Small sheet-metal shops and robot integrators need a vacuum suction cup that lifts steel sheet, glass and panels one at a time. They order it from a catalogue of gripper parts, screw it onto the vacuum pipe of a gripper they already own, and expect it to hold on the first day without adjustment.

The sheets are flat, smooth and airtight, but they don't always lie at the height the robot expects, so the cup has to make up the difference. A sheet drawn against the cup must not shut off the air, and it must let go when the line is vented. Some sheets are carried level under the cup, others upright beside it. Buyers compare cups by the usual catalogue rule, so the rating must follow it.

| Item | Target or limit |
|---|---|
| Yearly volume | 3,000 |
| Vacuum | 60 kPa nominal, 80 kPa at most |
| Static load at 60 kPa, clean dry sheet | 28 kg level, 14 kg upright |
| Rating rule | Load at most half of vacuum times free rim area when level, a quarter when upright |
| Proof pull, straight off | 750 N without damage |
| Height difference taken up | At least 10 mm |
| Free height from the mounting end | At most 40 mm |
| Footprint, also while gripping | Inside a 130 mm circle |
| Mass | At most 130 g |
| Mount | Male 3/8-18 NPT pipe, ASME B1.20.1, tightened with hand tools to 20 N m at most |
| Surroundings | Indoors, 0 to 50 °C |
| Life | 500,000 picks |
| Works cost | At most 15 US dollars |

The designer's answer:

**What 28 kg asks of the rim**

A level sheet of 28 kg weighs 28 × 9.81 = 275 N. The rating rule doubles that to 549 N, and at 60 kPa this needs 549.4 / 0.06, or about 9,160 mm² of rim area: a circle of 108 mm. Upright, 14 kg is 137 N along the face, a quarter of the same force. At 80 kPa the full force is 733 N, so the 750 N proof pull covers the strongest pump.

Two cups of 76 mm would have about the same area, but side by side they span 152 mm, outside the 130 mm circle. They also need two ports, and the gripper offers one pipe. One round cup it is.

Flat on the sheet, I expect a 108 mm rim to spread to about 116 mm, inside the 130 mm circle. A larger rim would buy reserve, but it takes more silicone and a larger tool, against the cost aim. The rim stays at 108 mm.

**Taking up 10 mm without a bellows**

A single conical lip folds back until the sheet meets fixed stops. Its rim stands 33 mm from the mounting end and the stops stand at 21.6 mm, which gives 11.4 mm of travel. A bellows would take up more, but a second fold with the same travel brings the height to at least 33 + 11.4 = 44.4 mm, over the 40 mm limit.

The sealing face slopes at 28 degrees. The lip is about 8 mm thick at its root and thins to a rim 2.4 mm thick with a full round. It bends mostly near the root, and its own elasticity returns it when the line is vented.

Between the face and the floor is an upright step of 2.7 mm. Its foot opens at every pick, so it gets a 1 mm radius. I estimate about 25% strain there, against more than 55% in a sharp corner. Both figures are still to be tested.

**Soft enough to lie down**

The lip must flatten with a small part of the 549 N. In silicone of Shore A 50 I estimate 70 N, or about 8 kPa over the rim area. A hard moulding TPU would need about 540 N by the same estimate, and the sheet would hardly reach the stops. Plasticised vinyl can be soft enough, but it has little margin at 50 °C. Silicone keeps its spring over the whole temperature range.

**Keeping the air path open**

On a plain floor the sheet would lie flat and close the port. Two rings of round-topped cleats, 3 mm high, hold it off: one from 28 to 38 mm in diameter, the other from 45 to 56 mm. They also carry sideways load by friction when the sheet is upright.

Four channels 5 mm wide cut both rings. With the sheet on the cleats they leave 4 × 5 × 3 = 60 mm² open, from the groove round the outer ring to the port. When the line is vented, air comes back the same way and the lip pushes the sheet off. Whether a light sheet still clings to the silicone has to be tested.

**Holding soft rubber to a hard pipe**

A soft body can't hold a tapered pipe thread, so the cup needs a metal core. Clamping the body between two plates would allow a new lip to be fitted, but it adds a second machined plate, screws, a seal and assembly time. The cost aim speaks against that. The body is moulded round one insert instead.

The insert has three zones along its 17.4 mm:

- A flange, 55 mm across and 4 mm thick, lies 1.2 mm under the floor. It backs nearly the full width of both cleat rings and ends inside the step, so the lip's root stays free to bend.
- A collar of 28 mm runs out through the back of the body.
- A hexagon 7 mm high stands clear of the body. Tightening torque goes from the spanner straight into the thread and never through the rubber.

In a pull-off the body bears on the back of the flange. Less the collar and eight 4 mm holes, that is about 1,660 mm², so 750 N gives 0.45 MPa. If the whole 750 N sat at the flange's edge, bending would be worst through the ring of holes, 12.2 mm in from the edge, where about 70 mm of metal is left round the circle: 6 × 750 × 12.2 / (70 × 4²) = 49 MPa. Aluminium 6061-T6 yields at about 276 MPa, so even a threefold peak at the edges of the holes, 147 MPa, stays below it.

The eight holes let the floor join the rubber behind the flange, so the body is keyed as well as bonded. They sit under the inner cleats, clear of the channels. They also shorten the leak path along the bond to about 11 mm, through a hole and out along the collar. A primer therefore has to seal every covered face, and the leak test of each cup must show that it does.

**The port and its spanner**

The thread is 3/8-18 NPT right through, with its wide end at the back. Its lead-in is 18 mm across at the mouth. A 3/4 inch hexagon would leave 0.5 mm of wall there; a 7/8 inch one, 22.2 mm across flats, leaves 2.1 mm. I estimate 130 MPa in the hexagon at 20 N m, under half of yield.

The mass limit settles the metal. The insert holds about 12.5 cm³: 34 g in aluminium, but 106 g in brass, which with about 71 g of silicone round it would be far over 130 g.

**Making 3,000 a year**

The insert is turned and threaded from round bar, faced in a second chucking, then milled for the hexagon and drilled. It is tumbled and primed last.

The body is injected round it and cured in a hot two-part tool with no slides, which serves the cost aim. Over 250 working days 3,000 cups are 12 a day, so one cavity is enough even at half an hour each. This asks several things of the shape:

- The tool parts at the widest line of the rim, so no seam crosses the sealing face.
- It shuts on a 2 mm land round the insert's spot face and on the collar's shoulder, which keeps silicone out of the bore.
- The step has 5 degrees of draft and the hub wall 2 degrees.
- The gate feeds the thick hub, away from the sealing face and the back of the lip.

**Fitting and replacing it**

The primed insert goes into the tool and the body forms round it. After cure the sprue and flash are trimmed, and each cup is tested for leaks on a smooth plate.

The fitter tapes the pipe, holds the hexagon and tightens to 20 N m at most. The pipe is the only connection: there is no drive, cable or hose on the cup. A worn lip means a new cup, since the body is bonded for good.

**Check against the brief**

| Target | Verdict |
|---|---|
| 28 kg level | Met by the rating rule, which allows 274.8 N against 274.7 N; real pull-off to be tested |
| 14 kg upright | Met by the rule, 137 N; grip to be tested |
| 750 N proof | Insert met, about 49 MPa at its weakest circle; body and its bond, at 0.45 MPa, to be tested |
| Height take-up, 10 mm | Met, 11.4 mm as the cup comes down on the sheet |
| Free height, 40 mm | Met, 33 mm |
| 130 mm circle | Met, 108 mm free and about 116 mm gripping |
| Mass, 130 g | Met, the two pieces add up to about 105 g; the catalogue gives 114 g with a 1/4 inch port |
| 3/8-18 NPT, 20 N m | Thread met; torque to be tested |
| 0 to 50 °C | Met by the silicone, which serves from about −50 to 200 °C, and the aluminium; the bond to be tested |
| 500,000 picks | To be tested; the step's foot and wear of the rim decide it |
| 15 dollars | Not costed; served by the single insert and the tool without slides, but machining, silicone, cure time and the tool's share per cup have to be priced before release |

The weak spots are these:

- **Reserve when level.** The lip draws inward under load, so I expect a dry pull-off of about 345 N, only 1.25 times the rated load. A full load then drops at about 2.5 m/s² of lift. Faster robots, or users who need twice the load in real pull-off, would have to share it between two cups, but the gripper has one pipe. So beside the static 28 kg the catalogue prints a limit for level loads in motion, half the pull-off from oily sheet. I expect 310 N there, and 310 / 2 / 9.81 allows 15 kg, rounded down.
- **Hanging off the cleats.** Above about 140 N a level sheet leaves the cleats, and at full load it hangs 5 to 6 mm below them on the lip alone. How far it sways there, and what that costs the lip in life, must be worked out before release.
- **Upright grip.** I estimate 160 to 285 N of friction on dry sheet against the 137 N needed. Oily sheet must be carried level. The low figure leaves too little for a moving robot, so the catalogue also limits upright loads in motion to half of it: 160 / 2 / 9.81, or 8 kg. Slip has to be tested on upright steel and glass, with cleats both new and worn.

Both limits in motion rest on estimates, so the cup can't be released until pull-off and slip tests have confirmed or lowered them.

design.py (build123d, millimetres) builds the pieces and their assembly, and ends with product, the parts list, where each made piece names the folder of its shop programs. Its other words: bodies: what moves as one, the first standing still; joins: how the copies of a body hold; order: each copy with the way it comes from, and how far; stands: false if it is held, hung or bolted down; mounted: what a wall, door or bench holds; part_of: the larger machine; in_place: wound, tied or threaded where it sits; carries: the load of its use; yearly: how many are made in a year; spec: the ratings, loads, sizes and flows of such a product; tools: tool points with their payload.

FILE: design.py
"""Vi-Cas VC-27: a flat, cleated vacuum cup, soft and blue, moulded round an aluminium insert with a 3/8 NPT port."""
from math import ceil, cos, radians, sin, tan

from build123d import *


METAL = "aluminium 6061-T6"
ELASTOMER = "silicone"
SHORE_A = 50  # within 5; the lip lies flat under about 70 N

# Whole cup
RIM_D = 108.0
HEIGHT = 33.0
COLLAPSED_HEIGHT = 21.6  # with the lip flat and the work on the cleats

# Lip
RIM_R = 1.2  # the rim is a full round
FACE_SLOPE = 28.0  # of the sealing face
BACK_SLOPE = 46.0  # of the domed back where it leaves the rim
RECESS_D = 61.0  # step between lip and floor
RECESS_DRAFT = 5.0
RECESS_EDGE_R = 1.0
RECESS_ROOT_R = 1.0  # between step and floor, where the lip hinges at every pick

# Floor and cleats
SKIN = 1.2  # floor over the insert's face
CLEAT_H = 3.0
INNER_CLEAT = (28.0, 38.0)  # inside and outside diameter; the insert is bare within it
OUTER_CLEAT = (45.0, 56.0)
CHANNELS = 4
CHANNEL_W = 5.0
CHANNEL_RUN_OUT = 0.5  # past the outer cleats, short of the step's root

# Hub
HUB_D = 69.3
HUB_T = 6.0  # from the floor to the hub's back edge
HUB_WALL_H = 2.0  # from that edge to the lip
HUB_DRAFT = 2.0
HUB_R = 1.0  # edges and roots of the hub
PAD_D = 63.0  # foot of the raised pad that covers the flange
PAD_DRAFT = 45.0

# Insert
SPOT_D = 24.0  # shallow spot face round the port; the mould closes on the land outside it
SPOT_DEPTH = 0.3  # with a 45 degree edge
FLANGE_D = 55.0  # buried under the floor
FLANGE_T = 4.0
FLANGE_CHAMFER = 0.5
COLLAR_D = 28.0  # the mould closes on its shoulder
COLLAR_R = 0.4  # between collar and flange
HEX_AF = 22.2  # for a 7/8 in spanner
HEX_H = 7.0
HEX_CHAMFER = 30.0
ANCHORS = 8  # holes that key the floor to the hub, two under each inner cleat
ANCHOR_D = 4.0

# Port: 3/8-18 NPT female to ASME B1.20.1, right through, with its mouth at the back.
# The pipe is taped, and tightened against a spanner on the hexagon to 20 N m at most.
PITCH = 25.4 / 18
PORT_PITCH_D = 15.93  # at the mouth
TAPER = 1 / 16  # on the diameter
THREAD_ANGLE = 60.0
THREAD_FLAT = 0.1  # at crest and root
THREAD_STEP = 20  # degrees between the groove's sections
MOUTH_D = 18.0  # 45 degree lead-in for the pipe
THROAT_D = 15.5  # 45 degree chamfer on the suction face

# Rating
VACUUM_BAR = 0.6
# The catalogue's static limits: half of vacuum times rim area with the face level, a quarter with it upright.
# Level: the lip's draw-in takes most of that reserve. A dry plate pulls off at about 345 N (oily 310, dry at 0.8 bar 435),
# so a level load in motion is held to half the oily figure, which leaves twice its weight as pull-off (EN 13155).
# Upright: clean, dry work only, which slips at 160 to 285 N; oily sheet is carried level.
PAYLOAD_KG = 28
UPRIGHT_KG = 14
# The catalogue's limits in motion, to be confirmed or lowered by pull-off and slip tests before release
MOVING_KG = 15  # level: half the oily pull-off
UPRIGHT_MOVING_KG = 8  # upright: half the lowest dry slip
PROOF_N = 750  # pull that the bond and the insert must bear
GRAMS = 114

# Levels: both pieces have z = 0 on the insert's face, and the rim toward +z
FLOOR_Z = SKIN
INSERT_L = COLLAPSED_HEIGHT - FLOOR_Z - CLEAT_H
PARTING_Z = HEIGHT - INSERT_L - RIM_R
HUB_Z = FLOOR_Z - HUB_T
PAD_Z = HEX_H - INSERT_L

HEX_CORNERS_D = HEX_AF / cos(radians(30))
HEX_DROP = (HEX_CORNERS_D - HEX_AF) / 2 * tan(radians(HEX_CHAMFER))
ANCHOR_R = sum(INNER_CLEAT) / 4
ANCHOR_START = 180 / ANCHORS
GROOVE_R = (OUTER_CLEAT[1] + RECESS_D) / 4  # middle of the groove round the outer cleats
FLANK = tan(radians(THREAD_ANGLE / 2))
THREAD_H = (PITCH / 2 - THREAD_FLAT) / FLANK
THREAD_TURNS = ceil(INSERT_L / PITCH) + 1  # runs out past the face


def minor_d(depth):
    """Diameter of the port over the thread's crests, at a depth from the mouth."""
    return PORT_PITCH_D - THREAD_H - TAPER * depth


MOUTH_DEPTH = (MOUTH_D - minor_d(0)) / (2 - TAPER)
THROAT_DEPTH = (THROAT_D - minor_d(INSERT_L - SPOT_DEPTH)) / (2 + TAPER)


def on_rim(angle):
    """Radius and level of the point on the rim's round that looks that way."""
    return RIM_D / 2 - RIM_R + RIM_R * cos(radians(angle)), PARTING_Z + RIM_R * sin(radians(angle))


def drafted(point, z, draft):
    """Where a wall that runs down from a point, leaning toward the axis, reaches level z."""
    return point[0] - (point[1] - z) * tan(radians(draft)), z


def corners(sketch, *points):
    """The sketch's corners at these points."""
    return [sketch.vertices().sort_by_distance((*point, 0))[0] for point in points]


def insert_blank():
    """The insert before its thread is cut."""
    flange_back, flange_face = (FLANGE_D / 2, -FLANGE_T), (FLANGE_D / 2, 0)
    collar_root = (COLLAR_D / 2, -FLANGE_T)
    with BuildPart() as blank:
        # Spot face, tapered bore, stem, collar and flange
        with BuildSketch(Plane.XZ) as section:
            Polygon(
                (SPOT_D / 2, 0), (SPOT_D / 2 - SPOT_DEPTH, -SPOT_DEPTH),
                (THROAT_D / 2, -SPOT_DEPTH), (THROAT_D / 2 - THROAT_DEPTH, -SPOT_DEPTH - THROAT_DEPTH),
                (MOUTH_D / 2 - MOUTH_DEPTH, MOUTH_DEPTH - INSERT_L), (MOUTH_D / 2, -INSERT_L),
                (HEX_AF / 2, -INSERT_L), (HEX_CORNERS_D / 2, HEX_DROP - INSERT_L), (HEX_CORNERS_D / 2, PAD_Z),
                (COLLAR_D / 2, PAD_Z), collar_root, flange_back, flange_face,
                align=None,
            )
            chamfer(corners(section, flange_back, flange_face), FLANGE_CHAMFER)
            fillet(corners(section, collar_root), COLLAR_R)
        revolve(axis=Axis.Z)
        # Spanner flats
        with BuildSketch(Plane.XY.offset(PAD_Z)):
            Circle(COLLAR_D / 2)
            RegularPolygon(HEX_AF / 2, 6, major_radius=False, mode=Mode.SUBTRACT)
        extrude(amount=-HEX_H, mode=Mode.SUBTRACT)
        # Anchor holes
        with PolarLocations(ANCHOR_R, ANCHORS, ANCHOR_START):
            Hole(ANCHOR_D / 2, FLANGE_T)
    return blank.part


def make_insert():
    blank = insert_blank()
    lead = PITCH / 2  # the groove starts this far outside the mouth
    groove_h = THREAD_H + THREAD_FLAT / 3  # a little past the crests
    with BuildPart() as insert:
        add(blank)
        # 3/8-18 NPT, turn by turn along the taper; it lies open to view in the suction face, so its helix is drawn
        for turn in range(THREAD_TURNS):
            for angle in range(0, 361, THREAD_STEP):
                depth = (turn + angle / 360) * PITCH - lead
                with BuildSketch(Plane.XZ.rotated((0, 0, angle))):
                    with Locations((minor_d(depth) / 2 + THREAD_H, depth - INSERT_L)):
                        Trapezoid(THREAD_FLAT + 2 * groove_h * FLANK, groove_h, 90 - THREAD_ANGLE / 2,
                                  rotation=-90, align=(Align.CENTER, Align.MAX))
            loft(mode=Mode.SUBTRACT)
    return insert.part


def cup_blank():
    """The cup's outer shape, solid where the insert lies."""
    face_tip, back_tip = on_rim(90 + FACE_SLOPE), on_rim(BACK_SLOPE - 90)
    face_root = (RECESS_D / 2, face_tip[1] - (face_tip[0] - RECESS_D / 2) * tan(radians(FACE_SLOPE)))
    step_root = drafted(face_root, FLOOR_Z, RECESS_DRAFT)
    back_root, pad_root = (HUB_D / 2, HUB_Z + HUB_WALL_H), (PAD_D / 2, HUB_Z)
    hub_edge, pad_edge = drafted(back_root, HUB_Z, HUB_DRAFT), drafted(pad_root, PAD_Z, PAD_DRAFT)
    bare_r = INNER_CLEAT[0] / 2
    with BuildPart() as blank:
        # Sealing face, floor, hub, back of the lip and rim
        with BuildSketch(Plane.XZ) as section:
            with BuildLine():
                Polyline(face_tip, face_root, step_root, (bare_r, FLOOR_Z), (bare_r, 0),
                         (0, 0), (0, PAD_Z), pad_edge, pad_root, hub_edge, back_root)
                rim = ThreePointArc(face_tip, on_rim(0), back_tip)
                TangentArc(back_tip, back_root, tangent=rim % 1)
            make_face()
            fillet(corners(section, face_root), RECESS_EDGE_R)
            fillet(corners(section, step_root), RECESS_ROOT_R)
            fillet(corners(section, pad_edge, pad_root, hub_edge, back_root), HUB_R)
        revolve(axis=Axis.Z)
        # Two rings of round-topped cleats
        with BuildSketch(Plane.XZ):
            for inside, outside in (INNER_CLEAT, OUTER_CLEAT):
                with Locations(((inside + outside) / 4, FLOOR_Z)):
                    SlotOverall(2 * CLEAT_H, (outside - inside) / 2, rotation=90)
        revolve(axis=Axis.Z)
        # Air channels through both rings
        with BuildSketch(Plane.XY.offset(FLOOR_Z)):
            with PolarLocations(0, CHANNELS):
                Rectangle(OUTER_CLEAT[1] / 2 + CHANNEL_RUN_OUT, CHANNEL_W, align=(Align.MIN, Align.CENTER))
        extrude(amount=CLEAT_H, mode=Mode.SUBTRACT)
    return blank.part


def make_cup():
    blank, insert = cup_blank(), insert_blank()
    with BuildPart() as cup:
        add(blank)
        # Room for the insert: the cup wraps its flange and runs through its anchor holes
        Hole(COLLAR_D / 2)
        add(insert, mode=Mode.SUBTRACT)
    return cup.part


if __name__ == "__main__":
    assembly = Compound(children=[
        Location((0, 0, INSERT_L)) * make_insert(),  # Insert-1
        Location((0, 0, INSERT_L)) * make_cup(),  # Cup-1
    ])

product = {
    "name": "Vi-Cas VC-27 vacuum suction cup, 3/8 NPT",
    "yearly": 3000,
    "part_of": "robot's vacuum gripper",
    "pieces": {
        "Insert": {"folder": "insert", "material": METAL, "finish": "aluminium"},
        "Cup": {"folder": "cup", "material": ELASTOMER, "shore_a": SHORE_A, "finish": "#2f7be8 translucent plastic"},
    },
    "bodies": {"cup": ["Insert-1", "Cup-1"]},
    "joins": [["Cup-1", "Insert-1", "overmould"]],  # bonded by a primer, which makes the seam airtight
    "order": [{"put": ["Insert-1"]}, {"put": ["Cup-1"], "in_place": "poured"}],  # injected round the insert in the mould
    "stands": False,
    "mounted": ["Insert-1"],  # screwed on the gripper's pipe
    "tools": [{"on": "Cup-1", "at": [0, 0, COLLAPSED_HEIGHT], "payload_kg": PAYLOAD_KG}],
    "carries": [{"on": ["Cup-1"], "newtons": round(PAYLOAD_KG * 9.81), "way": [0, 0, 1]},
                {"on": ["Cup-1"], "newtons": round(UPRIGHT_KG * 9.81), "way": [1, 0, 0]}],
    "spec": {
        "size": [RIM_D, RIM_D, HEIGHT],
        "grams": GRAMS,
        "mates": [["Insert-1", "3/8 NPT"]],
        "loads": [{"on": "Cup-1", "newtons": PROOF_N, "way": [0, 0, 1], "at": [0, 0, COLLAPSED_HEIGHT]}],
        # From the outer groove along a channel, whose depth is the narrowest place, and out through the port
        "flows": [{"of": "air", "bar": -VACUUM_BAR, "in": [GROOVE_R, 0, INSERT_L + FLOOR_Z + CLEAT_H / 2],
                   "out": [0, 0, MOUTH_DEPTH], "bore": CLEAT_H}],
    },
}
